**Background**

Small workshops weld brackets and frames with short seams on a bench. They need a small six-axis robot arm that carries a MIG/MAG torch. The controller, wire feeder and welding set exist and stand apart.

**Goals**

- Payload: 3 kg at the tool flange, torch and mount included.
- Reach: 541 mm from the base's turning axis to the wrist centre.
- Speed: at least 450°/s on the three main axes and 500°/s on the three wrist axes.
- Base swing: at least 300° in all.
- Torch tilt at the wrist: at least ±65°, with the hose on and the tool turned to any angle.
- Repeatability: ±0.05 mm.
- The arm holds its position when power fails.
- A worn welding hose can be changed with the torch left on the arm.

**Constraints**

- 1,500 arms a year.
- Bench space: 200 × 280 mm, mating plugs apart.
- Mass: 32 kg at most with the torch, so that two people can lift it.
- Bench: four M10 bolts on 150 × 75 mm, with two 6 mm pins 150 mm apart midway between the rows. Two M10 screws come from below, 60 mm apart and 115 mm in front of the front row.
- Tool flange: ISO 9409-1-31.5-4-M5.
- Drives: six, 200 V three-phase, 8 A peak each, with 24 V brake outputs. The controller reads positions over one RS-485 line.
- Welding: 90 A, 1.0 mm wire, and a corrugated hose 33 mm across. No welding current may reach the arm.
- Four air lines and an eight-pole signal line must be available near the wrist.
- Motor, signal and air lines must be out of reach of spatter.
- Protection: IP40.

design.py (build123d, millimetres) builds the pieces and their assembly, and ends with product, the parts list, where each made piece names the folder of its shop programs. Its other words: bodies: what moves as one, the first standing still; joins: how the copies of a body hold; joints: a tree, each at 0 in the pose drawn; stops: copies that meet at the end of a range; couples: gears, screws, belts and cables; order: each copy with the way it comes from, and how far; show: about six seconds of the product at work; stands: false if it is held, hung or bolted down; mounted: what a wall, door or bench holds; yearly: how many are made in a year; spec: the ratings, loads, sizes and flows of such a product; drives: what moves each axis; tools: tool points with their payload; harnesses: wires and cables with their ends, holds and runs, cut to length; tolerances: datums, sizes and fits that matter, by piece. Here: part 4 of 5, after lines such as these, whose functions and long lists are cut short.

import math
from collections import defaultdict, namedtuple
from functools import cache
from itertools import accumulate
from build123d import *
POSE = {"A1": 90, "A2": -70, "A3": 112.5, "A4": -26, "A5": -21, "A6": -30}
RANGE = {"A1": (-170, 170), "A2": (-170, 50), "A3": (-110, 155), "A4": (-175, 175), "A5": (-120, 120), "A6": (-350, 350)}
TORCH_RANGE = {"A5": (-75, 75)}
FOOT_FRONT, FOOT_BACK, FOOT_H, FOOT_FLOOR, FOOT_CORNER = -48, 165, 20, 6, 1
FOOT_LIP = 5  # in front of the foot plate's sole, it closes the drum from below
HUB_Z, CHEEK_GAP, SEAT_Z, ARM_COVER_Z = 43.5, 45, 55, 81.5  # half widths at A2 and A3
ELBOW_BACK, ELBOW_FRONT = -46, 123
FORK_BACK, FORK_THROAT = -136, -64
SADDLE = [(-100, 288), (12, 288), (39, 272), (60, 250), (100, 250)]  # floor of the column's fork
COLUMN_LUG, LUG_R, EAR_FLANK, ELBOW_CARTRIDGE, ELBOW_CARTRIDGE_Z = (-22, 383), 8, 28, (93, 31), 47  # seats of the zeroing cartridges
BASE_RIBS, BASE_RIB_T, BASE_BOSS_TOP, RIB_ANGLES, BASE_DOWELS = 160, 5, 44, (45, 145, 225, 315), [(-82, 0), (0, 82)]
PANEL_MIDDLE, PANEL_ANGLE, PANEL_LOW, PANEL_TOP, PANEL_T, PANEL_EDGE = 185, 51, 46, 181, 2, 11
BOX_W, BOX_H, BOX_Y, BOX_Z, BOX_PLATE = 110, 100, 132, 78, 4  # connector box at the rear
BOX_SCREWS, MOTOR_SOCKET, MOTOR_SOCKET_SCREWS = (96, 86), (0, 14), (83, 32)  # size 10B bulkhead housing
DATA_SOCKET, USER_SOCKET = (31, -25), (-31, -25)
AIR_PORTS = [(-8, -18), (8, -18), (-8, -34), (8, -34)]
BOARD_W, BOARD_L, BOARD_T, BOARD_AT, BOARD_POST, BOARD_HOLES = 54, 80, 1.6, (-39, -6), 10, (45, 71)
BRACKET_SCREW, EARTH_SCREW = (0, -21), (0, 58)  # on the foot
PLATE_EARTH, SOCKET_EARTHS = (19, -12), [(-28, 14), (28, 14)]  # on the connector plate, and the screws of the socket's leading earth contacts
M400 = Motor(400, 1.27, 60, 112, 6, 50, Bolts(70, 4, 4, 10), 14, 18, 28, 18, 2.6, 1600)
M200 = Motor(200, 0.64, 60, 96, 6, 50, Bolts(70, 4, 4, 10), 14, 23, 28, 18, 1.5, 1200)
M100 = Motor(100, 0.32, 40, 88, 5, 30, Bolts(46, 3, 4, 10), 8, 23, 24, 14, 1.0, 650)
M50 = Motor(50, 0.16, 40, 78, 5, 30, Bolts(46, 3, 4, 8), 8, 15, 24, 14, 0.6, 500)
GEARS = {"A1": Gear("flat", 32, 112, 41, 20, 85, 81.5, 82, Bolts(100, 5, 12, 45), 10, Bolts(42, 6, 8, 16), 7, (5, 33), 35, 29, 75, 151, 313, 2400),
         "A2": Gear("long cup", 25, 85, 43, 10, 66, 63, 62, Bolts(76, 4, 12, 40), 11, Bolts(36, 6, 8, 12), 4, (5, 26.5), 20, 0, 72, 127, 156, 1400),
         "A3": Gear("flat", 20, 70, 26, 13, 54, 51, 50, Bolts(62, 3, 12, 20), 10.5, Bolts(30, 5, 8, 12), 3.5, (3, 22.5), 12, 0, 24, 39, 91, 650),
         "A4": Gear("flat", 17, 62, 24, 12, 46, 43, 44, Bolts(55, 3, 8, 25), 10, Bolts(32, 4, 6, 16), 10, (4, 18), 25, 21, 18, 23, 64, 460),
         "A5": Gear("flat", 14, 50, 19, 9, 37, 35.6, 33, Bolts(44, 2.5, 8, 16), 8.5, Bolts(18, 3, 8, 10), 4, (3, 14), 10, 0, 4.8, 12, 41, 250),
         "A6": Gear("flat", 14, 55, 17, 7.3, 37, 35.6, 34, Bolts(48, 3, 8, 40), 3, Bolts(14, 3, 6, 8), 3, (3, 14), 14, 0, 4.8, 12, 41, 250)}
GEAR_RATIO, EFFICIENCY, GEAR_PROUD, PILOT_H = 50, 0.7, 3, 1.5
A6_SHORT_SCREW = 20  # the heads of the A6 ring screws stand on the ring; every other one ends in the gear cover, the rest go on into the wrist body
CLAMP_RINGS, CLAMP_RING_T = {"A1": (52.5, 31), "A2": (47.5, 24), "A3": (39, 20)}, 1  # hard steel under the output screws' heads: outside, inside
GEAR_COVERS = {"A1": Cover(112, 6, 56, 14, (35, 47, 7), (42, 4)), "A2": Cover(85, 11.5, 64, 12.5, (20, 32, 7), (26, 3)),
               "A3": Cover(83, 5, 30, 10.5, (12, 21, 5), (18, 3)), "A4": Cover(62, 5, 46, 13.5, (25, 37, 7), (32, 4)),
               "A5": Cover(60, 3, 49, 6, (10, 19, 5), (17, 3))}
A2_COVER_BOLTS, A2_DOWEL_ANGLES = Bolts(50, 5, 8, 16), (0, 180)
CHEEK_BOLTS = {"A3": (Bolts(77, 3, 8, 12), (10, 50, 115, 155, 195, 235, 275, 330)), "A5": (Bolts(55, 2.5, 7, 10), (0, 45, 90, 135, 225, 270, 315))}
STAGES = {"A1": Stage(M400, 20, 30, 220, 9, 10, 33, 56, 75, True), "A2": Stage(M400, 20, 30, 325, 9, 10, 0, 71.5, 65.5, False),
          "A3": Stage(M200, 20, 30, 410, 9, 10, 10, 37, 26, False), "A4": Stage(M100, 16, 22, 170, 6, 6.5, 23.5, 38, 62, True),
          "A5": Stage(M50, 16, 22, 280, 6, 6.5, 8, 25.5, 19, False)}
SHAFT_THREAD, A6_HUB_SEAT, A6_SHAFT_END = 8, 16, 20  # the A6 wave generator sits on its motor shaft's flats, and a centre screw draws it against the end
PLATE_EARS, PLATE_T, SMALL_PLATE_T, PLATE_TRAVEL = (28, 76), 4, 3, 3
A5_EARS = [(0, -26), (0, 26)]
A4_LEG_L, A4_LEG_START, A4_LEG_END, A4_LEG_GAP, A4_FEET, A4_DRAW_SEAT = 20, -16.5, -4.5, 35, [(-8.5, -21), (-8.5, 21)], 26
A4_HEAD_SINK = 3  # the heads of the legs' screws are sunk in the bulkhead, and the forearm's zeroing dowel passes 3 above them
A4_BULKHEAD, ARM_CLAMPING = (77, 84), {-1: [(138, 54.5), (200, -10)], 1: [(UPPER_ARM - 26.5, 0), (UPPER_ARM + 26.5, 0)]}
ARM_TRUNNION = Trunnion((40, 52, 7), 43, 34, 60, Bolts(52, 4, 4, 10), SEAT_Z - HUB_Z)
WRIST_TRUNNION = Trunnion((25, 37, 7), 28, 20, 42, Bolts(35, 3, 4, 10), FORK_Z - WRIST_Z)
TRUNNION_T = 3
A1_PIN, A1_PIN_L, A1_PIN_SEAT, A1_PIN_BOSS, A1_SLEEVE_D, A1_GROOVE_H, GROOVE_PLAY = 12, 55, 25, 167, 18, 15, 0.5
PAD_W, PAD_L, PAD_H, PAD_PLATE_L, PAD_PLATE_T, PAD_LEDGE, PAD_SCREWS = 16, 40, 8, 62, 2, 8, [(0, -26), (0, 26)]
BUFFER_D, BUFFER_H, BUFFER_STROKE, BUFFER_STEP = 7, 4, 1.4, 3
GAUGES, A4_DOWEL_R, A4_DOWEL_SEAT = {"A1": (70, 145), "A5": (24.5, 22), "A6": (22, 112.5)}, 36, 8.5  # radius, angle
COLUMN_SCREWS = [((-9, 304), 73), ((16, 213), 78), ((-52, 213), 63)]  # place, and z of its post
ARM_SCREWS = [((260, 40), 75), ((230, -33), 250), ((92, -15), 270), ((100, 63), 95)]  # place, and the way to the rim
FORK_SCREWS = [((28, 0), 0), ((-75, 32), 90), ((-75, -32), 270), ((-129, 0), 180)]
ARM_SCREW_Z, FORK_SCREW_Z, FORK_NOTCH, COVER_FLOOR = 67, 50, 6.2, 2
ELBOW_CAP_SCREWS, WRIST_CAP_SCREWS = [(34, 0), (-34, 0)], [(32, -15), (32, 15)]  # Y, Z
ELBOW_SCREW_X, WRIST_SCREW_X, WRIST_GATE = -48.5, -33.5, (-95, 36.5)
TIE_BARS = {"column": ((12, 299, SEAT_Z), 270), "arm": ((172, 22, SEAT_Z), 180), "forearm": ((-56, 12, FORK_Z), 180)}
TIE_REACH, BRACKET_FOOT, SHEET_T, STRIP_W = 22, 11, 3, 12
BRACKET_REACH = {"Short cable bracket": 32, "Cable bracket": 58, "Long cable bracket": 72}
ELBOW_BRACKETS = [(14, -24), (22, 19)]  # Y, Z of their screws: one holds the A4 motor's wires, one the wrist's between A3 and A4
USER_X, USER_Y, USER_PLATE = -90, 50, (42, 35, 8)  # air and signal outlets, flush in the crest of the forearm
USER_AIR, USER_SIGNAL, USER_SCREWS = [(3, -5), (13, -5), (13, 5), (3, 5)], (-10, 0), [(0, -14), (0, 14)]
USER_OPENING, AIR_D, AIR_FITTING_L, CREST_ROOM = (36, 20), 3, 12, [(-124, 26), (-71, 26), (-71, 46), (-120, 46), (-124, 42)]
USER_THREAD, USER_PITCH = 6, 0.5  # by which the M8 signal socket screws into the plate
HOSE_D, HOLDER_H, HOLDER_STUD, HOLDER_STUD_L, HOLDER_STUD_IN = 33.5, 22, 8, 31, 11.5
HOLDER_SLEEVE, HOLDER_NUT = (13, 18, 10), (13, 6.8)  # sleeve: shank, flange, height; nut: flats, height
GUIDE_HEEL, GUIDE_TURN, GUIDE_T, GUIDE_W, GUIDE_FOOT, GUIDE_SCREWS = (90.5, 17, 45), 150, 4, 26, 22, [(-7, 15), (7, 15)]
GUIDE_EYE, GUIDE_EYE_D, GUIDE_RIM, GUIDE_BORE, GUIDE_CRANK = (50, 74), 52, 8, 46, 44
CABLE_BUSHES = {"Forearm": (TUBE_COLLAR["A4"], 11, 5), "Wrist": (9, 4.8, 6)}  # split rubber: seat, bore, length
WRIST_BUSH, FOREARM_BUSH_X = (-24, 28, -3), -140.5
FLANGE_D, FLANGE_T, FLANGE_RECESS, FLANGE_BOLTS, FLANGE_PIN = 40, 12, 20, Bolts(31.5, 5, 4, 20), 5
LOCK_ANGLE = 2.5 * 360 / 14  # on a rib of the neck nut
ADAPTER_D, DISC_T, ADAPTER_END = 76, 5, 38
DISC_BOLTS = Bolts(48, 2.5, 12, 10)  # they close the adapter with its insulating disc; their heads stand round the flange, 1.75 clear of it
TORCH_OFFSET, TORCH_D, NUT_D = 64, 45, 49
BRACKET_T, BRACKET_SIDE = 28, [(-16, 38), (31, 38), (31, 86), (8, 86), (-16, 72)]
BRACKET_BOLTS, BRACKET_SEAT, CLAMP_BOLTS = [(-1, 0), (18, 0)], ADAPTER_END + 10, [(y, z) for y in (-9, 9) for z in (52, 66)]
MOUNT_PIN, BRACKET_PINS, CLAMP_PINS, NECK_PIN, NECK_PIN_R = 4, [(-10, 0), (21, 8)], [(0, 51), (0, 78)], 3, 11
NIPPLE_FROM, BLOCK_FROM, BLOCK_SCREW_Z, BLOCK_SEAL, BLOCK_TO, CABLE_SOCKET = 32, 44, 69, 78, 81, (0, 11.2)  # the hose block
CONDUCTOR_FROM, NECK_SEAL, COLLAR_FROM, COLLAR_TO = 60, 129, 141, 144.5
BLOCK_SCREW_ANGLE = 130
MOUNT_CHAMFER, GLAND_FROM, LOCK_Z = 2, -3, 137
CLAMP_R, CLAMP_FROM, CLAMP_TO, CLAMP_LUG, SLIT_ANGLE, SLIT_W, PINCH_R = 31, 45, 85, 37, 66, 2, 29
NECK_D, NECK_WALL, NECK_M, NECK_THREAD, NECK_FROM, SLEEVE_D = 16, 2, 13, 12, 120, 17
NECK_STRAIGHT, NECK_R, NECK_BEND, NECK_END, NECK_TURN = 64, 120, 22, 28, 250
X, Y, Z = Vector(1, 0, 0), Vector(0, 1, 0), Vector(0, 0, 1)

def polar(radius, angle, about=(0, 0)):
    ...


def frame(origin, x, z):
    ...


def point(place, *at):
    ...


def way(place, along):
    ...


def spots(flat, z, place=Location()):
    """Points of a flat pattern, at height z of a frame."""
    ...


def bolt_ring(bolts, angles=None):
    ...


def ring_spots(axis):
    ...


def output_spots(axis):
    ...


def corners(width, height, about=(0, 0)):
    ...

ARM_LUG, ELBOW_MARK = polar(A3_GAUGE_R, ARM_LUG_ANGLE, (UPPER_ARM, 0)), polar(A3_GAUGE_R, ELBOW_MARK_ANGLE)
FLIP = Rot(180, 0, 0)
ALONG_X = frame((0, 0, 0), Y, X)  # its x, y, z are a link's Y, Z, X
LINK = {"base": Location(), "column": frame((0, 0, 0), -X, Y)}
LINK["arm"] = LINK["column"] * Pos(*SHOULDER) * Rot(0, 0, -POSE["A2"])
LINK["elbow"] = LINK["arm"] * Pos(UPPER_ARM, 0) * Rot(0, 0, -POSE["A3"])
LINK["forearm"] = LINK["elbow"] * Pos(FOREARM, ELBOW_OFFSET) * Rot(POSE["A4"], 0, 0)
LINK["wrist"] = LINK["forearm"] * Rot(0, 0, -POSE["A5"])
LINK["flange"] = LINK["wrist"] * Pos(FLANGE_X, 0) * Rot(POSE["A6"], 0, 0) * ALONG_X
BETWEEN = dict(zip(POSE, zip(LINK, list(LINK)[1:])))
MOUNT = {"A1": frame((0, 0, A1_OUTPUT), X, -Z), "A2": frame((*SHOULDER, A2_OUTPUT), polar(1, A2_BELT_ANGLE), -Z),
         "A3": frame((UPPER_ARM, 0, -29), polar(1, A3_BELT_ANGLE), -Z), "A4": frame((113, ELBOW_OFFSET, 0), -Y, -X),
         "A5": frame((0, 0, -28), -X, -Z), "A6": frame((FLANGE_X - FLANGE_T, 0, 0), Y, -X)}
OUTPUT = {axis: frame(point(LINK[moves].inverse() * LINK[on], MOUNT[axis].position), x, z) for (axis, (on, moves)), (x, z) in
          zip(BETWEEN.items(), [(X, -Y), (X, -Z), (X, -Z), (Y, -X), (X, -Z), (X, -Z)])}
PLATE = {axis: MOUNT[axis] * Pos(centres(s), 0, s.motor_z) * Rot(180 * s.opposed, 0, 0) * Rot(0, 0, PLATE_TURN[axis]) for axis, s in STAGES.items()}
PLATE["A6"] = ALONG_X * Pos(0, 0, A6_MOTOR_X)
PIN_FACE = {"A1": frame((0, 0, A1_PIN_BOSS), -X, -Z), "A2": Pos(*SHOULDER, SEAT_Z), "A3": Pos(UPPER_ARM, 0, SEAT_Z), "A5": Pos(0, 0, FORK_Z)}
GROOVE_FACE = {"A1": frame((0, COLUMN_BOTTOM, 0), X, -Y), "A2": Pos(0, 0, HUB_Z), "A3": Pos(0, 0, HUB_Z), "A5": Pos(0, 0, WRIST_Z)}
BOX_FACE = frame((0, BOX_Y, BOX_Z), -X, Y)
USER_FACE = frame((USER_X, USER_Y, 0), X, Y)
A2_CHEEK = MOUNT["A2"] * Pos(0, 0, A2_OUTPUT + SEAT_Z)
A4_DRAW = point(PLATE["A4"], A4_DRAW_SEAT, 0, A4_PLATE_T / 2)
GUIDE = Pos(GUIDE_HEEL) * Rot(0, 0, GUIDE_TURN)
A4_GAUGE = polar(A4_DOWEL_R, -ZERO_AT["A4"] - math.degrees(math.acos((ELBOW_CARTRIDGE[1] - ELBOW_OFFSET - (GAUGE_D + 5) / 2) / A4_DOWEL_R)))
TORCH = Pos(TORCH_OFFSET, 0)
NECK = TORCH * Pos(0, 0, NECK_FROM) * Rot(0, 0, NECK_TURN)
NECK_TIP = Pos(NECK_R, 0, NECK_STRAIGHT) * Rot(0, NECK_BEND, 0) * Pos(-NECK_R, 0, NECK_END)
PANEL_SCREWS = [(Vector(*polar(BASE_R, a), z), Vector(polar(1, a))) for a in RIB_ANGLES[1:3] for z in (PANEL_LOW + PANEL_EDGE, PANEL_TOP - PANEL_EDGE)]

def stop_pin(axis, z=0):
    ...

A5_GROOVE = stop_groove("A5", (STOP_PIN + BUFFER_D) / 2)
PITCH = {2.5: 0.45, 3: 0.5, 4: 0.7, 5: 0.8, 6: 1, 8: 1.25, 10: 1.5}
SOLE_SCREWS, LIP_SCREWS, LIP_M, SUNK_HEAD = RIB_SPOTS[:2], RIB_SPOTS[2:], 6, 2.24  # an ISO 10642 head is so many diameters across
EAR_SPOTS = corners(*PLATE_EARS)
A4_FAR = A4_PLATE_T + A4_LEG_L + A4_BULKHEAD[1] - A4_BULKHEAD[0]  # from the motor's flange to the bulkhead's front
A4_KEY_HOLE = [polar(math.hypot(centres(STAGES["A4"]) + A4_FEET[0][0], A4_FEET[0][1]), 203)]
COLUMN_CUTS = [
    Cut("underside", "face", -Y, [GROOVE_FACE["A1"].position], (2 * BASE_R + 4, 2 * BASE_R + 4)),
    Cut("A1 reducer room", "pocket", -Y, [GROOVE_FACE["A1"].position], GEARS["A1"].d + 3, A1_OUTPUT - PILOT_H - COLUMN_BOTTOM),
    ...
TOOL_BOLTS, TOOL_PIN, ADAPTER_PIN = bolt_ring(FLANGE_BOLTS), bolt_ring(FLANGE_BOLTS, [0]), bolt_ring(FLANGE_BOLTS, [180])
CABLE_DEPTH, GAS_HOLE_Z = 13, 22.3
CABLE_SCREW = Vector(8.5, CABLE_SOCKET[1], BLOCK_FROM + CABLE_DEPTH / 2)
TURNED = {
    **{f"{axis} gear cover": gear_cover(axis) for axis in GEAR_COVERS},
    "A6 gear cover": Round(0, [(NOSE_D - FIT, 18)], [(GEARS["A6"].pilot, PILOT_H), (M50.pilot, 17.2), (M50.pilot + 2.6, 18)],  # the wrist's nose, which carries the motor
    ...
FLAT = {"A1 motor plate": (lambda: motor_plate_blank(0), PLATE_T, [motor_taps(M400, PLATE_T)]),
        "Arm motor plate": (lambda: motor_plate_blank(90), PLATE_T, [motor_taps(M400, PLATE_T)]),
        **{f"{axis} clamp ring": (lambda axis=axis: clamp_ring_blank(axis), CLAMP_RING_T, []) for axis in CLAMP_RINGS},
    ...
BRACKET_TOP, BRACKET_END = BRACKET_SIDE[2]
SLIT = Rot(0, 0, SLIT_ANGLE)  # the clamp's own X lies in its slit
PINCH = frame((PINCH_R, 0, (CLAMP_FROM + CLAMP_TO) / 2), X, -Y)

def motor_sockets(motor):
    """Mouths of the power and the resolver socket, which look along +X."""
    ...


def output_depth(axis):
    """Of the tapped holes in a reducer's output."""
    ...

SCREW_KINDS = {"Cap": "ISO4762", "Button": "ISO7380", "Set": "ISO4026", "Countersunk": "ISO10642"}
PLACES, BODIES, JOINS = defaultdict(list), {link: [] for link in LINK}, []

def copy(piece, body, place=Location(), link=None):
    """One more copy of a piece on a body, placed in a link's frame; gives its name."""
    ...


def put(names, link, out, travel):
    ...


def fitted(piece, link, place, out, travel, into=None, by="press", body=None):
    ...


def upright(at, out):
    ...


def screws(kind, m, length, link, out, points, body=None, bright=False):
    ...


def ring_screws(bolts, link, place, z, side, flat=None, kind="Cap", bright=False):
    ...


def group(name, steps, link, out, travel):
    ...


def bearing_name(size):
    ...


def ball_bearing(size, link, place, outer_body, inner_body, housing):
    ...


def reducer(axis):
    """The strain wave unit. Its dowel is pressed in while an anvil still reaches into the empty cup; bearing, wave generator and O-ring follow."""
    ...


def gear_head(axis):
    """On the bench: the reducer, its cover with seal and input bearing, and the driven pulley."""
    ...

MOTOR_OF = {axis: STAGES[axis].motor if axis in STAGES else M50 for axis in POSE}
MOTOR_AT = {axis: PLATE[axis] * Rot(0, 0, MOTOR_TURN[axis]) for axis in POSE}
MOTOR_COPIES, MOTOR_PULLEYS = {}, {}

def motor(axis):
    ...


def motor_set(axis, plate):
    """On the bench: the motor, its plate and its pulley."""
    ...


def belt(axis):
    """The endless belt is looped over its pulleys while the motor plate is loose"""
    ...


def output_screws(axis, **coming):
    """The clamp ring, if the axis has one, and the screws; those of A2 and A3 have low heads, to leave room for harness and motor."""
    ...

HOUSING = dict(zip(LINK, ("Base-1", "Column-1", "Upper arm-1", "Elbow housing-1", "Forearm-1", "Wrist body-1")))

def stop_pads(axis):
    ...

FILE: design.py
def housing(axis, size=None):
    """On the bench: the link that an axis moves, with its support bearing."""
    on, link = BETWEEN[axis]
    steps = [{"put": [copy(HOUSING[link][:-2], link)]}]
    if size:
        steps.append(put(ball_bearing(size.bearing, link, GROOVE_FACE[axis] * FLIP, link, on, HOUSING[link]), link, Z, 10))
    return steps


def cable_cheek(axis, piece, size):
    """Trunnion and tie bar. The support bearing floats: its inner ring is a sliding fit on the trunnion, which comes out again for service."""
    on, face = BETWEEN[axis][0], PIN_FACE[axis]
    (at, angle), journal = TIE_BARS[on], copy(piece, on, face)
    if size is ARM_TRUNNION:
        steps = group(f"{axis} trunnion", [{"put": [journal]}, fitted("Trunnion liner", on, face, -Z, 25, journal)], on, Z, 50)
    else:
        steps = [put(journal, on, Z, 50)]
    return [*steps, ring_screws(size.bolts, on, face, TRUNNION_T, 1, kind="Button"),
            fitted("Tie bar", on, Pos(at) * Rot(0, 0, angle), Z, 35), screws("Button", 3, 8, on, Z, [Vector(at) + Z * SHEET_T])]


def panel_part(piece, lock_nut, link, face, thickness, places):
    out = way(face, Z)
    return [put([copy(piece, link, face * Pos(*at, thickness)) for at in places], link, out, 25), put([copy(lock_nut, link, face * Pos(*at)) for at in places], link, -out, 20)]


def base_steps():
    posts, top = corners(*BOARD_HOLES, BOARD_AT), FOOT_H + BOARD_POST
    foot = [{"put": [copy("Foot plate", "base")]},
            *[fitted("Dowel 5x16", "base", Pos(*at, FOOT_H - 8), Z, 12, "Foot plate-1") for at in BASE_DOWELS],
            put([copy("Board post", "base", Pos(*at, FOOT_H)) for at in posts], "base", Z, 10),
            fitted("Converter board", "base", Pos(*BOARD_AT, top), Z, 10), screws("Button", 3, 8, "base", Z, spots(posts, top + BOARD_T)),
            fitted("Short cable bracket", "base", BASE_BRACKET, Z, 10), screws("Button", 3, 8, "base", Z, spots([BRACKET_SCREW], FOOT_H + SHEET_T)),
            fitted("Earth lock washer", "base", Pos(*EARTH_SCREW, FOOT_H), Z, 5), screws("Button", 4, 8, "base", Z, spots([EARTH_SCREW], FOOT_H + 0.8))]
    return [{"put": [copy("Base", "base")]}, fitted("A1 stop pin", "base", Pos(stop_pin("A1", A1_PIN_SEAT)[0]), Z, 45, "Base-1"),
            fitted("A1 stop sleeve", "base", Pos(stop_pin("A1")[0]), Z, 35, "A1 stop pin-1"),
            *group("A1 gear", gear_head("A1"), "base", Z, 70), ring_screws(GEARS["A1"].ring, "base", MOUNT["A1"], GEARS["A1"].seat, -1, ring_spots("A1")),
            *group("A1 motor", motor_set("A1", "A1 motor plate"), "base", -Z, 130), belt("A1"), screws("Button", 4, 12, "base", -Z, spots(EAR_SPOTS, 0, PLATE["A1"])),
            *group("foot", foot, "base", -Z, 90), screws("Cap", 8, 25, "base", -Z, spots(SOLE_SCREWS, 9)),
            screws("Countersunk", LIP_M, 16, "base", -Z, spots(LIP_SCREWS, FOOT_H - FOOT_LIP))]


def column_steps():
    shell = [*housing("A1"), fitted("A1 guide tube", "column", OUTPUT["A1"], -Y, 15, "Column-1")]
    return [*group("column", shell, "column", Y, 80), *output_screws("A1", path=[way(LINK["column"], move) for move in ((0, 48, 0), (-18, 0, 0), (0, 0, 130))]),
            *[fitted("Hole plug 8", "column", upright(at + Y * (0.3 if at.X < SADDLE[1][0] else -9), Y), Y, 12, "Column-1") for at in COLUMN_CUTS[-1].points], *stop_pads("A2")]


def arm_steps():
    mount, fast = MOUNT["A2"], "A2 input"
    arm = [*housing("A2", ARM_TRUNNION), *group("A2 gear", gear_head("A2"), "arm", -Z, 70), *output_screws("A2"), *stop_pads("A3")]
    arm.append(arm.pop(1))  # the support bearing follows the screws that are driven through its seat
    arm += [fitted(f"Hole plug {d}", "arm", upright((*ARM_CLAMPING[-1][1], side * SEAT_Z), Z * side), Z * side, 8, "Upper arm-1") for side, d in ((-1, 5.5), (1, 14))]
    return [*group("upper arm", arm, "arm", X, 130),
            *[fitted("Pull dowel", "column", upright(at, Z), -Z, 45, "Column-1") for at in spots(bolt_ring(A2_COVER_BOLTS, A2_DOWEL_ANGLES), 4, A2_CHEEK)],
            ring_screws(A2_COVER_BOLTS, "column", A2_CHEEK, 0, 1), *cable_cheek("A2", "Arm trunnion", ARM_TRUNNION),
            fitted("A2 pulley", "column", mount * Pos(0, 0, STAGES["A2"].pulley_z), -Z, 50, body=fast),
            screws("Cap", 5, 45, "column", -Z, spots([(0, 0)], STAGES["A2"].pulley_z + 5, mount), fast),
            *group("A2 motor", motor_set("A2", "Arm motor plate"), "column", -Z, 150), belt("A2"), screws("Button", 4, 12, "column", -Z, spots(EAR_SPOTS, PLATE_T, PLATE["A2"]))]


def cheek_drive(axis):
    """The reducer goes in through the belt cheek; its output screws are driven through the support bearing."""
    on, (bolts, angles) = BETWEEN[axis][0], CHEEK_BOLTS[axis]
    return [*group(f"{axis} gear", gear_head(axis), on, -Z, 40), ring_screws(bolts, on, MOUNT[axis], GEARS[axis].length + GEAR_COVERS[axis].flange, 1, bolt_ring(bolts, angles)),
            *output_screws(axis, travel=100)]


def elbow_steps():
    shell = [*housing("A3", ARM_TRUNNION), fitted("Reference bush", "elbow", Pos(*ELBOW_MARK, -HUB_Z), -Z, 10, "Elbow housing-1")]
    steps = [*group("elbow", shell, "arm", X, 120), *cheek_drive("A3"), *cable_cheek("A3", "Arm trunnion", ARM_TRUNNION),
             *group("A3 motor", motor_set("A3", "Arm motor plate"), "arm", -Z, 110), belt("A3"), screws("Button", 4, 12, "arm", -Z, spots(EAR_SPOTS, PLATE_T, PLATE["A3"])),
             *group("A4 gear", gear_head("A4"), "elbow", X, 60), ring_screws(GEARS["A4"].ring, "elbow", MOUNT["A4"], GEARS["A4"].seat, -1)]
    return [*steps, {"group": "A4 motor", "steps": motor_set("A4", "A4 motor plate")},
            {"put": ["@A4 motor"], "path": [way(LINK["elbow"], move) for move in ((-10, 0, 0), (0, 7.5, 4.8), (-10, 0, 0), (0, 5, 0), (-115, 0, 0))]}, belt("A4"),
            screws("Button", 3, 10, "elbow", -Y, [A4_DRAW]), put([copy("Washer M3", "elbow", PLATE["A4"] * Pos(*at, A4_FAR - A4_HEAD_SINK)) for at in A4_FEET], "elbow", X, 45),
            screws("Cap", 3, 12, "elbow", X, spots(A4_FEET, A4_FAR - A4_HEAD_SINK + 0.5, PLATE["A4"])),
            *[step for piece, place in zip(("Cable bracket", "Long cable bracket"), ELBOW_HOLDERS)
              for step in (fitted(piece, "elbow", place, -X, 80), screws("Button", 3, 8, "elbow", -X, [place.position]))]]

def wrist_steps():
    fork = [{"put": [copy("Forearm", "forearm")]}, fitted("A4 guide tube", "forearm", OUTPUT["A4"], -X, 15, "Forearm-1"),
            fitted("Dowel 5x45", "forearm", ALONG_X * Pos(*A4_GAUGE, FORK_BACK + A4_DOWEL_SEAT) * FLIP, -X, 15, "Forearm-1")]
    wrist = [*housing("A5", WRIST_TRUNNION), *[fitted("Stop buffer", "wrist", upright(at, -Z), Z, 8, "Wrist body-1", "glue") for at in A5_GROOVE[::2]]]
    steps = [*group("forearm", fork, "forearm", X, 70), *output_screws("A4", travel=110),
             fitted("Blanking plug", "forearm", ALONG_X * Pos(0, 0, FORK_THROAT), X, 110, "Forearm-1", "snap"),
             screws("Button", 4, 6, "forearm", X, spots(A4_KEY_HOLE, FORK_THROAT, ALONG_X)),
             *group("wrist", wrist, "forearm", X, 80), *cheek_drive("A5"), *cable_cheek("A5", "Wrist trunnion", WRIST_TRUNNION),
             fitted("Stop screw", "forearm", Pos(stop_pin("A5")[0]), Z, 25),
             *group("A5 motor", motor_set("A5", "A5 motor plate"), "forearm", -Z, 90), belt("A5"), screws("Button", 3, 8, "forearm", -Z, spots(A5_EARS, SMALL_PLATE_T, PLATE["A5"]))]
    drive = [motor("A6"), fitted(f"O-ring {M50.pilot}", "wrist", PLATE["A6"] * Pos(0, 0, 0.4), X, 30),
             fitted("A6 gear cover", "wrist", MOUNT["A6"] * Pos(0, 0, GEARS["A6"].length), X, 30), ring_screws(M50.bolts._replace(length=10), "wrist", PLATE["A6"], -M50.flange, -1),
             fitted("A6 wave generator", "wrist", MOUNT["A6"], X, 20, body="A6 rotor"), screws("Cap", 3, 10, "wrist", X, spots([(0, 0)], A6_HUB_SEAT, MOUNT["A6"]), "A6 rotor")]
    # The split bushes are opened, closed round the harness and pushed into their seats, so that no twist reaches a plug.
    for link, at in (("forearm", (FOREARM_BUSH_X, 0, 0)), ("wrist", WRIST_BUSH)):
        steps.append({"put": [copy(f"{link.capitalize()} cable bush", link, Pos(at) * ALONG_X)], "in_place": "opened"})
        JOINS.append([steps[-1]["put"][0], HOUSING[link], "press"])
    # With A5 tilted by 90 degrees the wrist's back stands out of the fork: the A6 motor is plugged in there, and then the cap goes on.
    return [*steps, *group("A6 motor", drive, "wrist", X, 95),
            fitted("Wrist cap", "wrist", Location(), -X, 25), screws("Cap", 3, 8, "wrist", -X, spots(WRIST_CAP_SCREWS, WRIST_SCREW_X, ALONG_X)),
            *group("A6 gear", reducer("A6"), "wrist", X, 20),
            *[ring_screws(GEARS["A6"].ring._replace(length=length), "wrist", MOUNT["A6"], GEARS["A6"].seat, -1, ring_spots("A6")[first::2], bright=True)
              for first, length in enumerate((GEARS["A6"].ring.length, A6_SHORT_SCREW))],
            fitted("Tool flange", "flange", Location(), Z, 10), *output_screws("A6")]


def closing_steps():
    """Sockets, cartridges and covers."""
    sockets = [{"put": [copy("Connector plate", "base", BOX_FACE)]},
               fitted("Earth lock washer", "base", BOX_FACE * Pos(*PLATE_EARTH) * FLIP, -Y, 5), screws("Button", 4, 6, "base", -Y, spots([PLATE_EARTH], -0.8, BOX_FACE)),
               fitted("Motor socket", "base", BOX_FACE * Pos(*MOTOR_SOCKET, BOX_PLATE), Y, 25),
               screws("Button", 4, 8, "base", Y, spots(corners(*MOTOR_SOCKET_SCREWS, MOTOR_SOCKET), BOX_PLATE + 4, BOX_FACE)),
               *panel_part("M12 socket", "Panel nut M16", "base", BOX_FACE, BOX_PLATE, [DATA_SOCKET, USER_SOCKET]),
               *panel_part("Air bulkhead", "Panel nut M10", "base", BOX_FACE, BOX_PLATE, AIR_PORTS)]
    outlets = [{"put": [copy("User plate", "forearm", USER_FACE)]}, fitted("M8 socket", "forearm", USER_FACE * Pos(*USER_SIGNAL, USER_PLATE[2]), Y, 15),
               put([copy("Air fitting", "forearm", USER_FACE * Pos(*at)) for at in USER_AIR], "forearm", -Y, 10)]
    steps = [*group("outlets", outlets, "forearm", Y, 30), screws("Button", 3, 14, "forearm", Y, spots(USER_SCREWS, USER_PLATE[2], USER_FACE), bright=True),
             *group("sockets", sockets, "base", Y, 30), screws("Button", 4, 10, "base", Y, spots(corners(*BOX_SCREWS), BOX_PLATE, BOX_FACE)),
             *[fitted("Zeroing cartridge", link, Pos(*at, -z) * FLIP, -Z, 30)
               for link, at, z in (("column", COLUMN_LUG, SEAT_Z), ("arm", ARM_LUG, SEAT_Z), ("elbow", ELBOW_CARTRIDGE, ELBOW_CARTRIDGE_Z))],
             fitted("Base panel", "base", Location(), polar(1, PANEL_MIDDLE), 50), *[screws("Button", 4, 8, "base", out, [at], bright=True) for at, out in PANEL_SCREWS]]
    for side, hand in ((-1, "Left"), (1, "Right")):
        steps += [fitted(f"{hand} column cover", "column", Location(), Z * side, 40), screws("Button", 4, 10, "column", Z * side, [Vector(*at, side * (z + COVER_FLOOR)) for at, z in COLUMN_SCREWS[side > 0:]], bright=True),
                  fitted(f"{hand} arm cover", "arm", Location(), Z * side, 40), screws("Cap", 3, 20, "arm", Z * side, spots([at for at, _ in ARM_SCREWS], side * ARM_SCREW_Z), bright=True),
                  fitted("Wrist cover", "forearm", Rot(90 - 90 * side, 0, 0), Z * side, 30), screws("Cap", 3, 10, "forearm", Z * side, spots([at for at, _ in FORK_SCREWS], side * FORK_SCREW_Z), bright=True)]
    return [*steps, fitted("Elbow cap", "elbow", Location(), -X, 30), screws("Cap", 3, 8, "elbow", -X, spots(ELBOW_CAP_SCREWS, ELBOW_SCREW_X, ALONG_X))]


def torch_steps():
    tip, ahead, key = NECK * NECK_TIP, way(NECK * NECK_TIP, Z), TORCH * upright(Z * BLOCK_SCREW_Z, polar(1, BLOCK_SCREW_ANGLE))
    # The collar is soldered on in a fixture, which sets its pin hole in the plane of the bend; the nut's insert is slid forward meanwhile.
    neck = [{"put": [copy("Gooseneck", "flange", NECK)]}, fitted("Neck nut insert", "flange", TORCH, -Z, 45), fitted("Neck collar", "flange", TORCH, -Z, 45, "Gooseneck-1", "solder"),
            {"put": [copy("Neck sleeve", "flange", NECK)], "in_place": "threaded"}, {"put": [copy("Neck nut", "flange", TORCH)], "along": "Gooseneck-1"}]
    JOINS.extend([["Neck nut insert-1", "Neck nut-1", "press"], ["Neck sleeve-1", "Gooseneck-1", "press"]])  # the sleeve is shrunk on with heat
    hose_end = [{"put": [copy("Hose block", "flange", TORCH)]}, fitted("O-ring 8.5x1.5", "flange", TORCH * Pos(0, 0, BLOCK_SEAL), Z, 10),
                fitted("Hose ferrule", "flange", TORCH, -Z, 15, "Hose block-1", "crimp"), screws("Set", 5, 5, "flange", X, [point(TORCH, CABLE_SCREW)])]
    torch = [{"put": [copy("Torch body", "flange", TORCH)]}, fitted("Torch conductor", "flange", TORCH, Z, 100, "Torch body-1"),
             fitted("Dowel 3x8", "flange", TORCH * Pos(*polar(NECK_PIN_R, NECK_TURN), COLLAR_FROM - 5), Z, 10, "Torch conductor-1"),
             fitted("O-ring 16x1.5", "flange", TORCH * Pos(0, 0, NECK_SEAL), Z, 20),
             fitted("Torch clamp", "flange", TORCH * SLIT, -Z, 90, "Torch body-1", "clamp"),
             *[fitted(f"Dowel 4x{length}", "flange", ALONG_X * Pos(*at, BRACKET_TOP - 5), -X, 20, "Torch clamp-1") for at, length in zip(CLAMP_PINS, (10, 20))],
             screws("Cap", 5, 20, "flange", way(SLIT, -Y), spots([(0, 0)], 9, TORCH * SLIT * PINCH), bright=True),
             *group("hose end", hose_end, "flange", -Z, 80), {**screws("Set", 5, 10, "flange", way(key, Z), [point(key, 0, 0, 15)]), "travel": 30},
             fitted("Clamp plug", "flange", key * Pos(0, 0, CLAMP_R - 0.2), way(key, Z), 8, "Torch clamp-1"),
             fitted("Gland ring", "flange", TORCH, -Z, 10), fitted("Hose nut", "flange", TORCH, -Z, 30), *group("neck", neck, "flange", Z, 30),
             fitted("Thumb screw", "flange", TORCH * upright((*polar(26, LOCK_ANGLE), LOCK_Z), polar(1, LOCK_ANGLE)), polar(1, LOCK_ANGLE), 10),
             {"put": [copy("Wire liner", "flange", NECK)], "in_place": "threaded"},
             *[fitted(piece, "flange", tip, ahead, 55) for piece in ("Gas diffuser", "Neck insulator", "Nozzle holder", "Diffuser insulator", "Wave spring")],
             fitted("Retaining ring", "flange", tip, ahead, 20, "Gas diffuser-1", "snap"),
             screws("Set", 3, 4, "flange", way(tip, X), [point(tip, 6, 0, GAS_HOLE_Z)]), *[fitted(piece, "flange", tip, ahead, 55) for piece in ("Contact tip", "Gas nozzle")]]
    adapter = [{"put": [copy("Torch adapter", "flange")]}, fitted("Dowel 5x10", "flange", Pos(*ADAPTER_PIN[0], DISC_T - 3), -Z, 10, "Torch adapter-1"),
               *[fitted("Dowel 4x10", "flange", Pos(*at, ADAPTER_END - 5), Z, 10, "Torch adapter-1") for at in BRACKET_PINS],
               put([copy("Insulating bush", "flange", Pos(*at, 12)) for at in TOOL_BOLTS], "flange", Z, 35),
               fitted("Insulating disc", "flange", Location(), -Z, 20), ring_screws(DISC_BOLTS, "flange", Location(), 0, -1, bright=True)]
    # The holder is screwed in until its eye lies in line with the hose, and is then locked by its nut.
    holder = [{"put": [copy("Hose holder", "column", Pos(HOLDER_EYE - Z * HOLDER_H))]}, fitted("Holder lock nut", "column", Pos(HOLDER_POST + Z * HOLDER_SLEEVE[2]), -Z, 35)]
    return [fitted("Dowel 5x10", "flange", Pos(*TOOL_PIN[0], -7), Z, 10),
            *group("adapter", adapter, "flange", Z, 20), {**ring_screws(FLANGE_BOLTS, "flange", Location(), 13.5, 1), "travel": 50},
            fitted("Torch bracket", "flange", Location(), Z, 10), {**screws("Cap", 5, 20, "flange", Z, spots(BRACKET_BOLTS, BRACKET_SEAT)), "travel": 65},
            *group("torch", torch, "flange", X, 30), screws("Cap", 4, 50, "flange", -X, spots(CLAMP_BOLTS, BRACKET_SIDE[0][0] + 4, ALONG_X)),
            fitted("Hose bracket", "elbow", GUIDE, Z, 20), screws("Cap", 4, 12, "elbow", Z, spots(GUIDE_SCREWS, GUIDE_T, GUIDE)),
            fitted("Hose guide", "elbow", HOSE_EYE, way(HOSE_EYE, -Z), 15, "Hose bracket-1", "snap"),
            {"put": [copy("Hose strap", "elbow")], "in_place": "tied"}, fitted("Holder sleeve", "column", Pos(HOLDER_POST), Z, 15), *group("holder", holder, "column", Z, 35)]


HOSE_EYE = GUIDE * frame((GUIDE_EYE[0], 0, GUIDE_EYE[1]), X, Y)
HOLDER_POST = Vector(*COLUMN_SCREWS[0][0], COLUMN_SCREWS[0][1])
HOLDER_EYE = HOLDER_POST + Z * (HOLDER_STUD_L - HOLDER_STUD_IN + HOLDER_H)
BASE_BRACKET = Pos(*BRACKET_SCREW, FOOT_H) * Rot(0, 0, 90)
ELBOW_HOLDERS = [frame((ELBOW_BACK - SHEET_T, *at), Z * -math.copysign(1, at[1]), X) for at in ELBOW_BRACKETS]
ORDER = [*base_steps(), *column_steps(), *arm_steps(), *elbow_steps(), *wrist_steps(), *closing_steps(), *torch_steps()]
JOINS.append(["Hose strap-1", "Elbow housing-1", "tie"])


# ---------------------------------------------------------------- wiring
# The controller stands in its own cabinet with six servo drives, six brake outputs and the two-channel stop circuit,
# which takes the torque off the drives, closes the brakes and cuts arc and wire feed.
# Rail                      source                    way                            feeds
# 200 V 3~, 8 A peak each   servo drives 1 to 6       motor socket, U V W PE         motors A1 to A6 (2.6, 2.6, 1.5, 1.0, 0.6, 0.6 A)
# 24 V, 0.3 A each          brake outputs 1 to 6      motor socket, BR+ BR-          spring-applied brakes A1 to A6
# 24 V, fused 0.5 A         controller                data socket, with RS-485       converter board J7, which makes 5 V and 3.3 V
# 8 kHz carrier, 0.1 A      converter board           J1 to J6, screened pairs       resolvers and PT1000 of A1 to A6
# 24 V, 1 A; air, 6 bar     user                      user socket, four unions       M8 socket and four M5 ports on the forearm
# 19 V, 90 A                welding set               welding hose, with gas, wire   hose block, conductor, gooseneck, diffuser, contact tip
def spot(link, *at):
    return point(LINK[link], *at)


def led(link, *points):
    return [spot(link, at) for at in points]


def end(on, by, link, place, at, out, row=Y, **more):
    return {"on": on, "by": by, "at": point(LINK[link] * place, at), "out": way(LINK[link] * place, out), "row": way(LINK[link] * place, row), **more}


def hold(link, at, along, **more):
    return {"at": spot(link, at), "along": way(LINK[link], Vector(along).normalized()), **more}


def motor_end(axis, socket):
    return end(MOTOR_COPIES[axis][3], ("Micro-Fit 2x3", "JST GH 9")[socket], BETWEEN[axis][0], MOTOR_AT[axis], motor_sockets(MOTOR_OF[axis])[socket], X)


def panel_end(socket, by, at, length):
    return end("Connector plate-1", by, "base", BOX_FACE, (*at, BOX_PLATE - length), -Z, X, drawn=socket, fitted_in_place=True)


def board_end(k):
    return {"board": "Converter board-1", "ref": f"J{k}", "keyed": "numbered sleeves"}


def resolver_nets(k):
    carrier = "EXC_A" if k in (1, 2, 4) else "EXC_B"
    return [f"{carrier}+", f"{carrier}-", f"SIN{k}+", f"SIN{k}-", f"COS{k}+", f"COS{k}-", f"TEMP{k}", "GND", "SCREEN"]


def twisted_pair(kind, start, to, cores):
    """Two fine PTFE cores, bare or under a served screen and a tape; each pair lies loose in the bundle, and twists by itself."""
    return {"kind": f"2x{kind} twisted pair, PTFE torsion cable", "d": PAIR_D[kind], "from": start, "to": to, "cores": cores}


def resolver_pairs(k):
    """Carrier, sine and cosine. The screens of the last two are joined to one pigtail, which is earthed at the board, through its posts."""
    colours = ("red", "white", "yellow", "blue", "green", "grey")
    cores = [[net, str(pin), str(pin), colour, 0.02] for pin, (net, colour) in enumerate(zip(resolver_nets(k), colours), 1)]
    return [twisted_pair("AWG30", f"J{k}", f"R{k}", cores[:2]),
            *[twisted_pair("AWG30 screened", f"J{k}", f"R{k}", [*pair, ["SCREEN", "9", "9", "screen", 0.02]]) for pair in (cores[2:4], cores[4:])]]


def sensor_wires(k):
    return [[resolver_nets(k)[pin - 1], f"J{k}.{pin}", f"R{k}.{pin}", f"AWG30 {colour} PTFE flex", 0.02] for pin, colour in ((7, "violet"), (8, "black"))]


def user_pairs():
    """Their screens are clamped in the shells of both sockets."""
    colours = ("white", "brown", "green", "yellow", "grey", "pink", "blue", "red")
    cores = [[f"USER{pin}", str(pin), str(pin), colour, 0.5] for pin, colour in enumerate(colours, 1)]
    return [twisted_pair("AWG28 screened", "user in", "user out", cores[first:first + 2]) for first in (0, 2, 4, 6)]


def power_wires(k):
    """Phases and brake come from the socket's numbered contacts, the earth from the star point behind its leading earth contacts."""
    amps = MOTOR_OF[f"A{k}"].amps
    size = "AWG22" if amps > 2 else "AWG24"
    cores = [(f"U{k}", size, "brown", amps), (f"V{k}", size, "black", amps), (f"W{k}", size, "grey", amps), (f"BR{k}+", "AWG26", "red", 0.3), (f"BR{k}-", "AWG26", "blue", 0.3)]
    return [*[[net, f"motors.{6 * (k - 1) + pin}", f"M{k}.{pin}", f"{gauge} {colour} PTFE flex 600 V", load] for pin, (net, gauge, colour, load) in enumerate(cores, 1)],
            ["PE", "star.1", f"M{k}.6", f"{size} green-yellow PTFE flex 600 V"]]


def sleeved(*via):
    return {"via": list(via), "cover": "braid"}


# No jacketed multicore crosses a joint: the harness is of single strands, thin pairs and air lines, greased and loose in a braid, so that each
# spreads its twist over the whole free length. It is held on both sides of every axis, and its ties and bushes are closed with the axes
# at mid travel. It is drawn out with its plugs' housings taken off.
AXES, LINES, PAIR_D = range(1, 7), range(1, 5), {"AWG30": 1.4, "AWG30 screened": 1.8, "AWG28 screened": 2}
ARM_HARNESS = {
    "name": "Arm", "after": "A5 belt-1",
    "ends": {"motors": panel_end("Motor socket-1", "heavy-duty 42", MOTOR_SOCKET, 14), "user in": panel_end("M12 socket-2", "M12 8", USER_SOCKET, 12),
             "user out": end("User plate-1", "M8 8", "forearm", USER_FACE, (*USER_SIGNAL, USER_PLATE[2] - USER_THREAD), -Z, drawn="M8 socket-1", fitted_in_place=True),
             "earth": end("Foot plate-1", "ring M4", "base", Location(), (*EARTH_SCREW, FOOT_H), -Y, Z),
             "plate earth": end("Connector plate-1", "ring M4", "base", BOX_FACE, (*PLATE_EARTH, 0), X, -Z),
             **{f"leading earth {k}": end("Motor socket-1", "ferrule", "base", BOX_FACE, (*at, BOX_PLATE - 14), -Z) for k, at in enumerate(SOCKET_EARTHS, 1)},
             "star": {"by": "splice", "at": spot("base", -14, 62, 100), "along": Z},
             **{f"M{k}": motor_end(f"A{k}", 0) for k in AXES}, **{f"R{k}": motor_end(f"A{k}", 1) for k in AXES}, **{f"J{k}": board_end(k) for k in AXES},
             **{f"air in {k}": end(f"Air bulkhead-{k}", "fitting", "base", BOX_FACE, (*at, BOX_PLATE - 18), -Z) for k, at in zip(LINES, AIR_PORTS)},
             **{f"air out {k}": end(f"Air fitting-{k}", "fitting", "forearm", USER_FACE, (*at, -AIR_FITTING_L), -Z) for k, at in zip(LINES, USER_AIR)}},
    "holds": {"box": hold("base", (0, 60, 58), -Y), "board": hold("base", (-38, 7, 65), (0.2, 1, 0.1)), "base": hold("base", (0, -2.5, FOOT_H + BRACKET_REACH["Short cable bracket"]), Z, tie="Short cable bracket-1"),
              "column": hold("column", (12, 277, 66.5), Y, tie="Tie bar-1"), "arm": hold("arm", (150, 22, 65.5), X, tie="Tie bar-2"),
              "elbow": hold("elbow", (9, 14, -10.5), -X, tie="Cable bracket-1"),
              "loop": hold("elbow", (23, 22, 17.5), (1, 0.8, 0), tie="Long cable bracket-1"),
              "fork": hold("forearm", (FOREARM_BUSH_X + 2.5, 0, 0), X, by="Forearm cable bush-1"),
              "cheek": hold("forearm", (-78, 12, 54), X, tie="Tie bar-3"), "wrist": hold("wrist", Vector(WRIST_BUSH) + X * 3, -X, by="Wrist cable bush-1")},
    "runs": [["motors", 75, "box"], ["user in", 75, "box"], *[[f"air in {k}", 60, "box"] for k in LINES],
             ["leading earth 1", 80, "box"], ["leading earth 2", 80, "box"], ["plate earth", 95, "box"], ["box", 47, "star"],
             ["box", 90, *led("base", (0, 40, 47), (0, 22, 31), (0, 4, 35)), "base"],
             ["box", 90, *led("base", (14, 45, 52), (45, 44, 38), (54, 38, 22)), "M1"], ["box", 70, *led("base", (9, 42, 49), (12, 32, 33), (4, 37, 23)), "earth"],
             *[[f"J{k}", length, "board"] for k, length in zip(AXES, (58, 55, 58, 49, 44, 46))],
             ["board", 128, *led("base", (-26, 32, 63), (0, 36, 58), (18, 48, 42), (32, 47, 26), (40, 35, 18)), "R1"],
             ["board", 98, *led("base", (-28, 28, 62), (-10, 30, 48), (-5, 18, 35), (-3, 3, 37)), "base"],
             sleeved("base", 258, *led("column", (0, 125, 0), (-1, 160, -2), (-1, 190, -2), (6, 213, 6), (18, 232, 24), (20, 245, 46), (15, 259, 62)), "column"),
             ["column", 120, *led("column", (2, 288, 70), (-8, 274, 68), (-10, 226, 66), (-11, 213, 57)), "M2"],
             ["column", 150, *led("column", (-3, 292, 66), (-20, 277, 66), (-25, 226, 76), (-25, 211, 62)), "R2"],
             sleeved("column", 265, *led("column", (15, 315, 69), (20, 341, 56)), *led("arm", (4, 0, 35), (30, 6, 27), (66, 16, 26), (92, 22, 48), (120, 22, 65)), "arm"),
             ["arm", 100, *led("arm", (160, 30, 69), (148, 40, 68), (122, 52, 54), (117, 59, 39)), "M3"],
             ["arm", 100, *led("arm", (166, 34, 65), (159, 51, 62), (143, 58, 52), (132, 59, 38)), "R3"],
             sleeved("arm", 218, *led("arm", (190, 8, 66), (232, -8, 66), (258, -9, 56)), *led("elbow", (9, -3, 32), (22, 4, 18), (28, 10, 0)), "elbow"),
             ["elbow", 46, *led("elbow", (-14, 15, -7), (-27, 11, -6)), "M4"], ["elbow", 54, *led("elbow", (-12, 13, -5), (-26, 10, 4)), "R4"],
             # The wrist's wires and the air lines are tied between A3 and A4; from there they loop round the elbow's back and run its whole length on the A4 axis.
             sleeved("arm", 186, *led("arm", (190, 18, 68), (228, 6, 68), (248, 2, 59)), *led("elbow", (-7, -3, 40), (-2, 5, 24)), "loop"),
             sleeved("loop", 266, *led("elbow", (36, 36, 21), (35, 53, 18), (18, 60, 8), (-3, 56, -4), (-20, 43, -8), (-17, 25, -4), (3, 16, 0),
                                       (30, 18, 1), (60, 20, 0), (110, 20, 0)), "fork"),
             *[["fork", length, *led("forearm", (-121, 8, -y / 2), (-112, 23, -y * spread), (USER_X + x - 8, 26, -y * spread)), f"air out {k}"]
               for k, (x, y), spread, length in zip(LINES, USER_AIR, (0.5, 1.3, 2, 1), (86, 92, 92, 86))],
             ["fork", 91, *led("forearm", (-121, 3, 10), (-115, 14, 25), (-104, 26, 17), (-100, 32, 3)), "user out"],
             ["fork", 95, *led("forearm", (-121, -2, 14), (-116, 2, 38), (-100, 10, 52)), "cheek"],
             ["fork", 88, *led("forearm", (-121, -10, 10), (-110, -29, 18), (-92, -31, 23)), "M5"], ["fork", 72, *led("forearm", (-121, -10, 13), (-115, -28, 24), (-102, -30, 26)), "R5"],
             sleeved("cheek", 165, *led("forearm", (-56, 9, 56), (-16, 2, 57), (0, 0, 44)), *led("wrist", (-2, 4, 27), (-3, 19, 17), (-8, 26, 3)), "wrist"),
             ["wrist", 29, *led("wrist", (-37, 28, -6)), "M6"], ["wrist", 36, *led("wrist", (-39, 27, 3)), "R6"]],
    "wires": [*[wire for k in AXES for wire in power_wires(k) + sensor_wires(k)],
              *[["PE", f"{start}.1", f"{to}.1", "1.5 mm2 green-yellow flex"] for start, to in (("leading earth 1", "star"), ("leading earth 2", "earth"), ("star", "plate earth"))]],
    "cables": [*[pair for k in AXES for pair in resolver_pairs(k)], *user_pairs(), *[{"kind": f"PU hose {AIR_D}x2", "d": AIR_D, "from": f"air in {k}", "to": f"air out {k}"} for k in LINES]]}

DATA_LEAD = {"name": "Data", "after": "Tool flange-1", "ends": {"data": panel_end("M12 socket-1", "M12 8", DATA_SOCKET, 12), "J7": {"board": "Converter board-1", "ref": "J7"}},
             "runs": [{"via": ["data", 140, *led("base", (-32, 85, 58), (-34, 50, 80), (-29, 28, 60)), "J7"], "cover": "twisted"}],
             "wires": [[net, f"data.{pin}", f"J7.{pin}", f"AWG26 {colour} PTFE", amps]
                       for pin, (net, colour, amps) in enumerate((("+24V", "red", 0.1), ("GND", "black", 0.1), ("DATA_A", "white", 0.02), ("DATA_B", "green", 0.02)), 1)]}
# The hose lies over forearm and elbow, where it slides through an eye. It hangs down the far side of the arm in a bight that gives A4 and A6 their slack,
# and from the holder on the column it goes on upward to the wire feeder's boom
HOSE_L = 1250
WELDING_HOSE = {
    "name": "Welding hose",
    "ends": {"cable": end("Hose block-1", "ferrule", "flange", TORCH, (*CABLE_SOCKET, BLOCK_FROM + CABLE_DEPTH), -Z),
             "gas": end("Hose block-1", "fitting", "flange", TORCH, (0, 0, NIPPLE_FROM), -Z),
             "feeder": {"by": "open", "body": "column", "at": spot("column", HOLDER_EYE + (0, 120, 24)), "out": way(LINK["column"], Vector(0, -0.92, -0.39))}},
    "holds": {"nut": hold("flange", (TORCH_OFFSET, 0, GLAND_FROM + 2), -Z, by="Gland ring-1"), "holder": hold("column", HOLDER_EYE, Y, by="Hose holder-1")},
    "runs": [["cable", 55, "nut"], ["gas", 33, "nut"],
             {"via": ["nut", HOSE_L, *led("elbow", (281, 70, -59), (246, 74, -57), (211, 78, -53), (177, 83, -43), (146, 87, -25), (120, 88, 2), (99, 85, 32),
                                          (82, 81, 64), (65, 66, 92), *spots([(0, 0)], -10, HOSE_EYE), *spots([(0, 0)], 14, HOSE_EYE)),
                      *led("column", (127, 568, 147), (96, 544, 176), (69, 517, 208), (47, 487, 240), (29, 454, 271), (11, 417, 300), (-6, 378, 324),
                           (-23, 335, 341), (-40, 290, 349), (-55, 243, 347), (-67, 199, 329), (-71, 168, 291), (-67, 155, 244), (-56, 157, 196),
                           (-38, 176, 155), (-21, 212, 127), (-11, 259, 116)), "holder", 124, "feeder"], "cover": "conduit 25"}],
    "wires": [["WELD+", "feeder.1", "cable.1", "35 mm2 black flex", 90]],
    "cables": [{"kind": "PU hose 8x6", "d": 8, "from": "feeder", "to": "gas"}]}  # the core tube, with the gas and the wire's liner in it
HARNESSES = [ARM_HARNESS, DATA_LEAD, WELDING_HOSE]


# ---------------------------------------------------------------- pieces
WHITE, WHITE_PLASTIC, BLACK = "#ebe7db paint", "#e9e4dc plastic", "#2b2b2e paint"
CAST, BAR = "aluminium A356", "aluminium 6061-T6"


def thread(male, d, pitch, start, end):
    return {"male": male, "d": d, "pitch": pitch, "from": Vector(start), "to": Vector(end)}


def axial(male, d, pitch, z0, z1):
    return thread(male, d, pitch, (0, 0, z0), (0, 0, z1))


def made(material, finish, *names):
    return {name: {"folder": name.lower().replace(" ", "_"), "material": material, "finish": finish,
                   **({"threads": [axial(*t) for t in TURNED[name].threads]} if name in TURNED and TURNED[name].threads else {})} for name in names}


def bought(name, material, finish, grams, *threads):
    return {"bought": name, "material": material, "finish": finish, "grams": round(grams, 1), **({"threads": list(threads)} if threads else {})}


def reducer_pieces(axis):
    gear = GEARS[axis]
    shaft = f"hollow input shaft {gear.bore}" if gear.bore else f"input shaft {gear.shaft}"
    name = f"strain wave reducer, {gear.kind}, size {gear.size}, {GEAR_RATIO}:1, with crossed roller bearing for {gear.moment} N m, {shaft}"
    output = [thread(False, gear.output.m, PITCH[gear.output.m], (*at, 0), (*at, output_depth(axis))) for at in output_spots(axis)]
    hub = [axial(False, 5, PITCH[5], 41, 27)] * (axis == "A2")
    return {f"{axis} circular spline": bought(name, "steel", "blackened steel", 0.31 * gear.grams), f"{axis} roller ring": bought(name, "steel", "blackened steel", 0.22 * gear.grams),
            f"{axis} flexspline": bought(name, "steel", "steel", 0.23 * gear.grams, *output), f"{axis} wave generator": bought(name, "steel", "steel", 0.24 * gear.grams, *hub)}


def motor_pieces(size):
    name = f"AC servo motor {size.watts} W, {size.frame} frame, 200 V {size.amps} A, {size.torque} N m at 3000 rpm, 7000 rpm at most, with shaft seal, 24 V holding brake, resolver and PT1000"
    centre = axial(False, size.bolts.m, PITCH[size.bolts.m], size.reach, size.reach - SHAFT_THREAD)
    return {f"Motor {size.watts} W {part}": bought(name, "steel", finish, share * size.grams, *[centre] * (part == "rotor"))
            for part, finish, share in (("stator", "black paint", 0.5), ("rotor", "steel", 0.17), ("brake", "aluminium", 0.26), ("resolver", "black plastic", 0.07))}


BEARINGS = {(35, 47, 7): ("6807", 29), (20, 32, 7): ("6804", 18), (12, 21, 5): ("6801", 6), (25, 37, 7): ("6805", 22), (10, 19, 5): ("6800", 5),
            (25, 32, 4): ("6705", 7), (6, 12, 4): ("MR126", 2), (40, 52, 7): ("6808", 33)}
PIECES = {
    **made(CAST, "#9a9d9e paint", "Base"), **made("aluminium 5052-H32", "#9a9d9e paint", "Base panel"),
    **made(CAST, WHITE, "Column", "Upper arm", "Elbow housing", "Forearm", "Wrist body"),
    **made("PC-ABS V0", WHITE_PLASTIC, "Left column cover", "Right column cover", "Left arm cover", "Right arm cover", "Wrist cover", "Elbow cap", "Wrist cap"),
    **made(BAR, BLACK, "Foot plate", "Torch adapter", "Torch bracket", "Torch clamp"), **made(BAR, "aluminium", "A4 motor plate"),
    **made("aluminium 5052-H32", BLACK, "Hose bracket"), **made("spring steel", "blackened steel", *[f"{axis} clamp ring" for axis in CLAMP_RINGS], "A4 pulley rim"),
    **made("aluminium 7075-T6", "aluminium", *[name for name in TURNED if "pulley" in name or "gear cover" in name]), **made(BAR, WHITE, "A6 gear cover"),
    **made("steel C45", "blackened steel", "Arm trunnion", "Wrist trunnion", "Tool flange", "Holder sleeve"), **made("stainless steel 303", "stainless steel", "Zeroing cartridge"),
    **made("acetal (POM)", "white plastic", "A1 guide tube", "A4 guide tube", "Trunnion liner"),
    **made("phenolic laminate", "#2b2b2e plastic", "Insulating disc", "Torch body", "Hose nut", "Neck nut"),
    **made("brass C360", "brass", "Torch conductor", "Gas diffuser", "Neck collar", "Neck nut insert", "Hose block"), **made("alloy steel 42CrMo4", "blackened steel", "Stop screw"),
    **made("copper", "copper", "Gooseneck", "Contact tip"),
    **made("copper", "blackened steel", "Gas nozzle"), **made("brass C360", "blackened steel", "Nozzle holder"),  # black oxide, as paint would burn

    **made("mild steel S235", "zinc steel", *[name for name in FLAT if "motor plate" in name], "Tie bar", *BRACKET_REACH, "Connector plate"),
    **made("aluminium 5052-H32", WHITE, "User plate"), **made("FR4", "green plastic", "Converter board"),
    **{name: piece for axis in GEARS for name, piece in reducer_pieces(axis).items()},
    **{name: piece for size in (M400, M200, M100, M50) for name, piece in motor_pieces(size).items()},
    **{f"{axis} belt": bought(f"toothed belt HTD {s.belt}-5M-{s.width}", "rubber", "black rubber", s.belt * s.width * 0.004) for axis, s in STAGES.items()},
    **{f"{axis} lip seal": bought(f"shaft seal {GEARS[axis].shaft}x{c.seal[0]}x{c.seal[1]} NBR", "rubber NBR", "black rubber", 2) for axis, c in GEAR_COVERS.items()},
    **{f"{bearing_name(size)} {part} ring": {"bought": f"BEARING {number}"} if number in ("6800", "6801", "6804", "6805") else bought(f"ball bearing {number}-2RS", "steel", "steel", share * grams)
       for size, (number, grams) in BEARINGS.items() for part, share in (("inner", 0.3), ("outer", 0.7))},
    **{name: {"bought": f"ORING {name.split()[1]}" + "x1" * ("x" not in name)} for name in PLACES if name.startswith("O-ring")},
    **{name: {"bought": f"{SCREW_KINDS[name.split()[0]]} {name.split()[2]}", **({"finish": "zinc steel"} if "bright" in name else {})} for name in PLACES if name.split()[0] in SCREW_KINDS},
    **{f"Low screw M{m}x{length}": bought(f"low head socket screw DIN 7984 M{m} x {length}, class 10.9", "steel", "blackened steel", m * m / 9, axial(True, m, PITCH[m], 0, -length))
       for _, m, _, length in (GEARS["A2"].output, GEARS["A3"].output)},
    **{name: {"bought": f"ISO2338 {name.split()[1]}"} for name in PLACES if name.startswith("Dowel")},
    "Washer M3": bought("small washer ISO 7092 M3, 300 HV", "steel", "zinc steel", 0.1),
    "A3 key": bought("parallel key DIN 6885 B 3 x 3 x 10", "steel", "steel", 0.7),
    "Reference bush": bought("hardened drill bush DIN 179 A3 x 8", "steel", "blackened steel", 1.3),
    "Pull dowel": bought("dowel pin with pulling thread DIN 7979 5m6 x 20", "steel", "steel", 2.8),
    "Thumb screw": bought("thumb screw M3 x 6 with a ribbed plastic head", "steel", "black plastic", 1, axial(True, 3, PITCH[3], 0, -6)),
    "Hose guide": bought("snap bush for a hole of 52, polyamide", "PA6", "black plastic", 6),
    "Hose ferrule": bought("crimp ferrule, on the end of the 8 x 6 core tube", "brass", "nickel", 1.5),
    "Neck insulator": bought("torch insulator cup 16 x 20.5, alumina ceramic, 1000 C", "ceramic", "black plastic", 12),
    "Diffuser insulator": bought("torch insulator bush 12 x 14.4, alumina ceramic, 1000 C", "ceramic", "white plastic", 3),
    "Wave spring": {**bought("crest-to-crest wave spring 12 x 16, 17-7 PH, free height 4.5, 57 N at 3", "stainless spring steel 301", "stainless steel", 0.6), "flexible": True},
    "Retaining ring": {**bought("snap ring for a shaft of 12, stainless", "stainless spring steel 301", "stainless steel", 0.7), "flexible": True},
    **{f"{link} cable bush": bought(f"split cable bush {bore} x {seat}", "rubber NBR", "black rubber", seat / 12) for link, (seat, bore, _) in CABLE_BUSHES.items()},
    "Earth lock washer": bought("serrated lock washer DIN 6798 A4.3", "spring steel", "zinc steel", 0.3),
    "Stop buffer": bought(f"polyurethane buffer {BUFFER_D} x {BUFFER_H}, 90 Shore A", "TPU", "#c9962b plastic", 0.2),
    **{name: bought(f"buffer pad {PAD_L} x {PAD_W} x {PAD_H}, polyurethane 90 Shore A cast on a steel plate", *rest)
       for name, *rest in (("Stop pad", "TPU", "#d8d2b4 plastic", 4.6), ("Stop pad plate", "steel", "zinc steel", 15))},
    "A1 stop sleeve": bought(f"polyurethane bush {A1_PIN} x {A1_SLEEVE_D} x {A1_PIN_L - A1_PIN_SEAT}, 95 Shore A", "TPU", "#c9962b plastic", 5),
    "Blanking plug": bought("blanking plug 42", "LDPE", WHITE_PLASTIC, 3),
    "Board post": bought("hexagon spacer M3 x 10, male and female", "brass", "brass", 2, axial(True, 3, 0.5, 0, -6), axial(False, 3, 0.5, BOARD_POST, 2)),
    "Motor socket": bought("heavy-duty bulkhead socket 10B, 42 crimp contacts 10 A 400 V and two leading earth contacts", "aluminium", "grey paint", 150),
    "M12 socket": bought("M12 panel socket, 8 poles 2 A 30 V", "brass", "nickel", 18, axial(True, 16, 1.5, 0, -12)),
    "M8 socket": bought("M8 panel socket, flush, 8 poles 1.5 A 30 V", "brass", "brass", 2.8, axial(True, 8, USER_PITCH, 0, -USER_THREAD)),
    "Air bulkhead": bought(f"push-in bulkhead union, 4 mm hose to {AIR_D} mm", "brass", "nickel", 10, axial(True, 10, 1, 0, -18)),
    "Air fitting": bought(f"push-in fitting M5 for {AIR_D} mm hose, with hexagon socket", "brass", "nickel", 3, axial(True, 5, 0.8, 0, 3)),
    **{f"Panel nut M{d}": bought(f"panel nut M{d} x {pitch}", "brass", "nickel", d * d / 110, axial(False, d, pitch, 0, -2.5)) for d, pitch in ((16, 1.5), (10, 1))},
    "Hose holder": bought("hinged pipe clamp 32 to 35 on an M8 stud", "steel", "blackened steel", 50, axial(True, HOLDER_STUD, PITCH[HOLDER_STUD], 0, -HOLDER_STUD_L)),
    "A1 stop pin": {"bought": f"ISO2338 {A1_PIN}x{A1_PIN_L}"},
    "Holder lock nut": {"bought": f"ISO4032 M{HOLDER_STUD}"},
    **{name: bought(f"ribbed plug for a hole of {name.split()[2]}", "TPE", WHITE_PLASTIC, 0.3) for name in PLACES if name.startswith("Hole plug")},
    "Insulating bush": bought("insulating shoulder bush for M5", "PPS-GF40", "black plastic", 0.3),
    "Clamp plug": bought("ribbed plug for a hole of 5.5, black", "TPE", "black plastic", 0.3),
    "Gland ring": bought("gland sealing ring 33 x 40 NBR", "rubber NBR", "black rubber", 2),
    "Neck sleeve": bought("heat-shrink sleeve, silicone rubber, on 16", "silicone", "black rubber", 3),
    "Wire liner": {**bought("coiled steel liner for 1.0 mm welding wire", "steel", "steel", 10), "flexible": True},
    "Hose strap": {**bought("cable tie 370 x 4.8, natural polyamide", "PA6", "#e2dcb8 plastic", 2), "flexible": True}}
PIECES["Gooseneck"]["threads"] = [thread(False, NECK_M, 1, NECK_TIP.position, point(NECK_TIP, 0, 0, -NECK_THREAD))]


# ---------------------------------------------------------------- motion
def hinge(name, on, moves, place, out=Z, **more):
    return {"name": name, "type": "hinge", "on": on, "moves": moves, "at": (LINK[on] * place).position, "axis": way(LINK[on] * place, out), **more}


TRAVEL = {axis: [limit - POSE[axis] for limit in RANGE[axis]] for axis in POSE}
JOINTS = [*[hinge(axis, *BETWEEN[axis], MOUNT[axis] * Pos(0, 0, GEARS[axis].length / 3), -Z if axis in ("A4", "A6") else Z, range=TRAVEL[axis]) for axis in POSE],
          *[hinge(f"{axis} input", BETWEEN[axis][0], f"{axis} input", MOUNT[axis] * Pos(0, 0, GEARS[axis].length + 3)) for axis in STAGES],
          *[hinge(f"{axis} rotor", BETWEEN[axis][0], f"{axis} rotor", PLATE[axis], Z if axis in ("A2", "A3", "A5", "A6") else -Z) for axis in POSE]]
COUPLES = [*[{"follows": f"{axis} input" if axis in STAGES else "A6 rotor", "drive": axis, "ratio": GEAR_RATIO if axis == "A4" else -GEAR_RATIO,
              "between": [f"{axis} wave generator-1", f"{axis} flexspline-1"], "unit": True} for axis in POSE],
           *[{"follows": f"{axis} rotor", "drive": f"{axis} input", "between": [MOTOR_PULLEYS[axis], f"{axis} pulley-1"], "belt": f"{axis} belt-1"} for axis in STAGES]]


def move(seconds, *angles, **more):
    return {"move": dict(zip(POSE, angles)), "seconds": seconds, **more}


SEAM_POSES = [(-3.5, 7.6, -11.3, -0.3, 3.1, -2.6), (0, 0, 0, 0, 0, 0), (3.4, -7.9, 10.4, 0.7, -1.4, 4.3), (5.8, -14.7, 17.9, 1.9, -0.7, 9.2)]
SHOW = [move(0.7, -8.4, 11.1, -25.5, 0.3, 14, 0.4), move(0.4, -6.9, 15.5, -23.8, -0.5, 7.4, -3.6), *[move(0.55, *pose, steady=True) for pose in SEAM_POSES],
        move(0.5, 0, -26, 10, 12, 20, 12), move(1.7, -172, -10, -15, 35, 45, 25), move(1.7, 0, 0, 0, 0, 0, 0)]
assert all(low <= POSE[axis] + step["move"][axis] <= high for step in SHOW for axis, (low, high) in TORCH_RANGE.items())


def rated_torque(axis):
    """What motor, belt and reducer give at the joint without end."""
    belt_ratio = STAGES[axis].large / STAGES[axis].small if axis in STAGES else 1
    return round(min(GEARS[axis].mean, MOTOR_OF[axis].torque * belt_ratio * GEAR_RATIO * EFFICIENCY), 1)
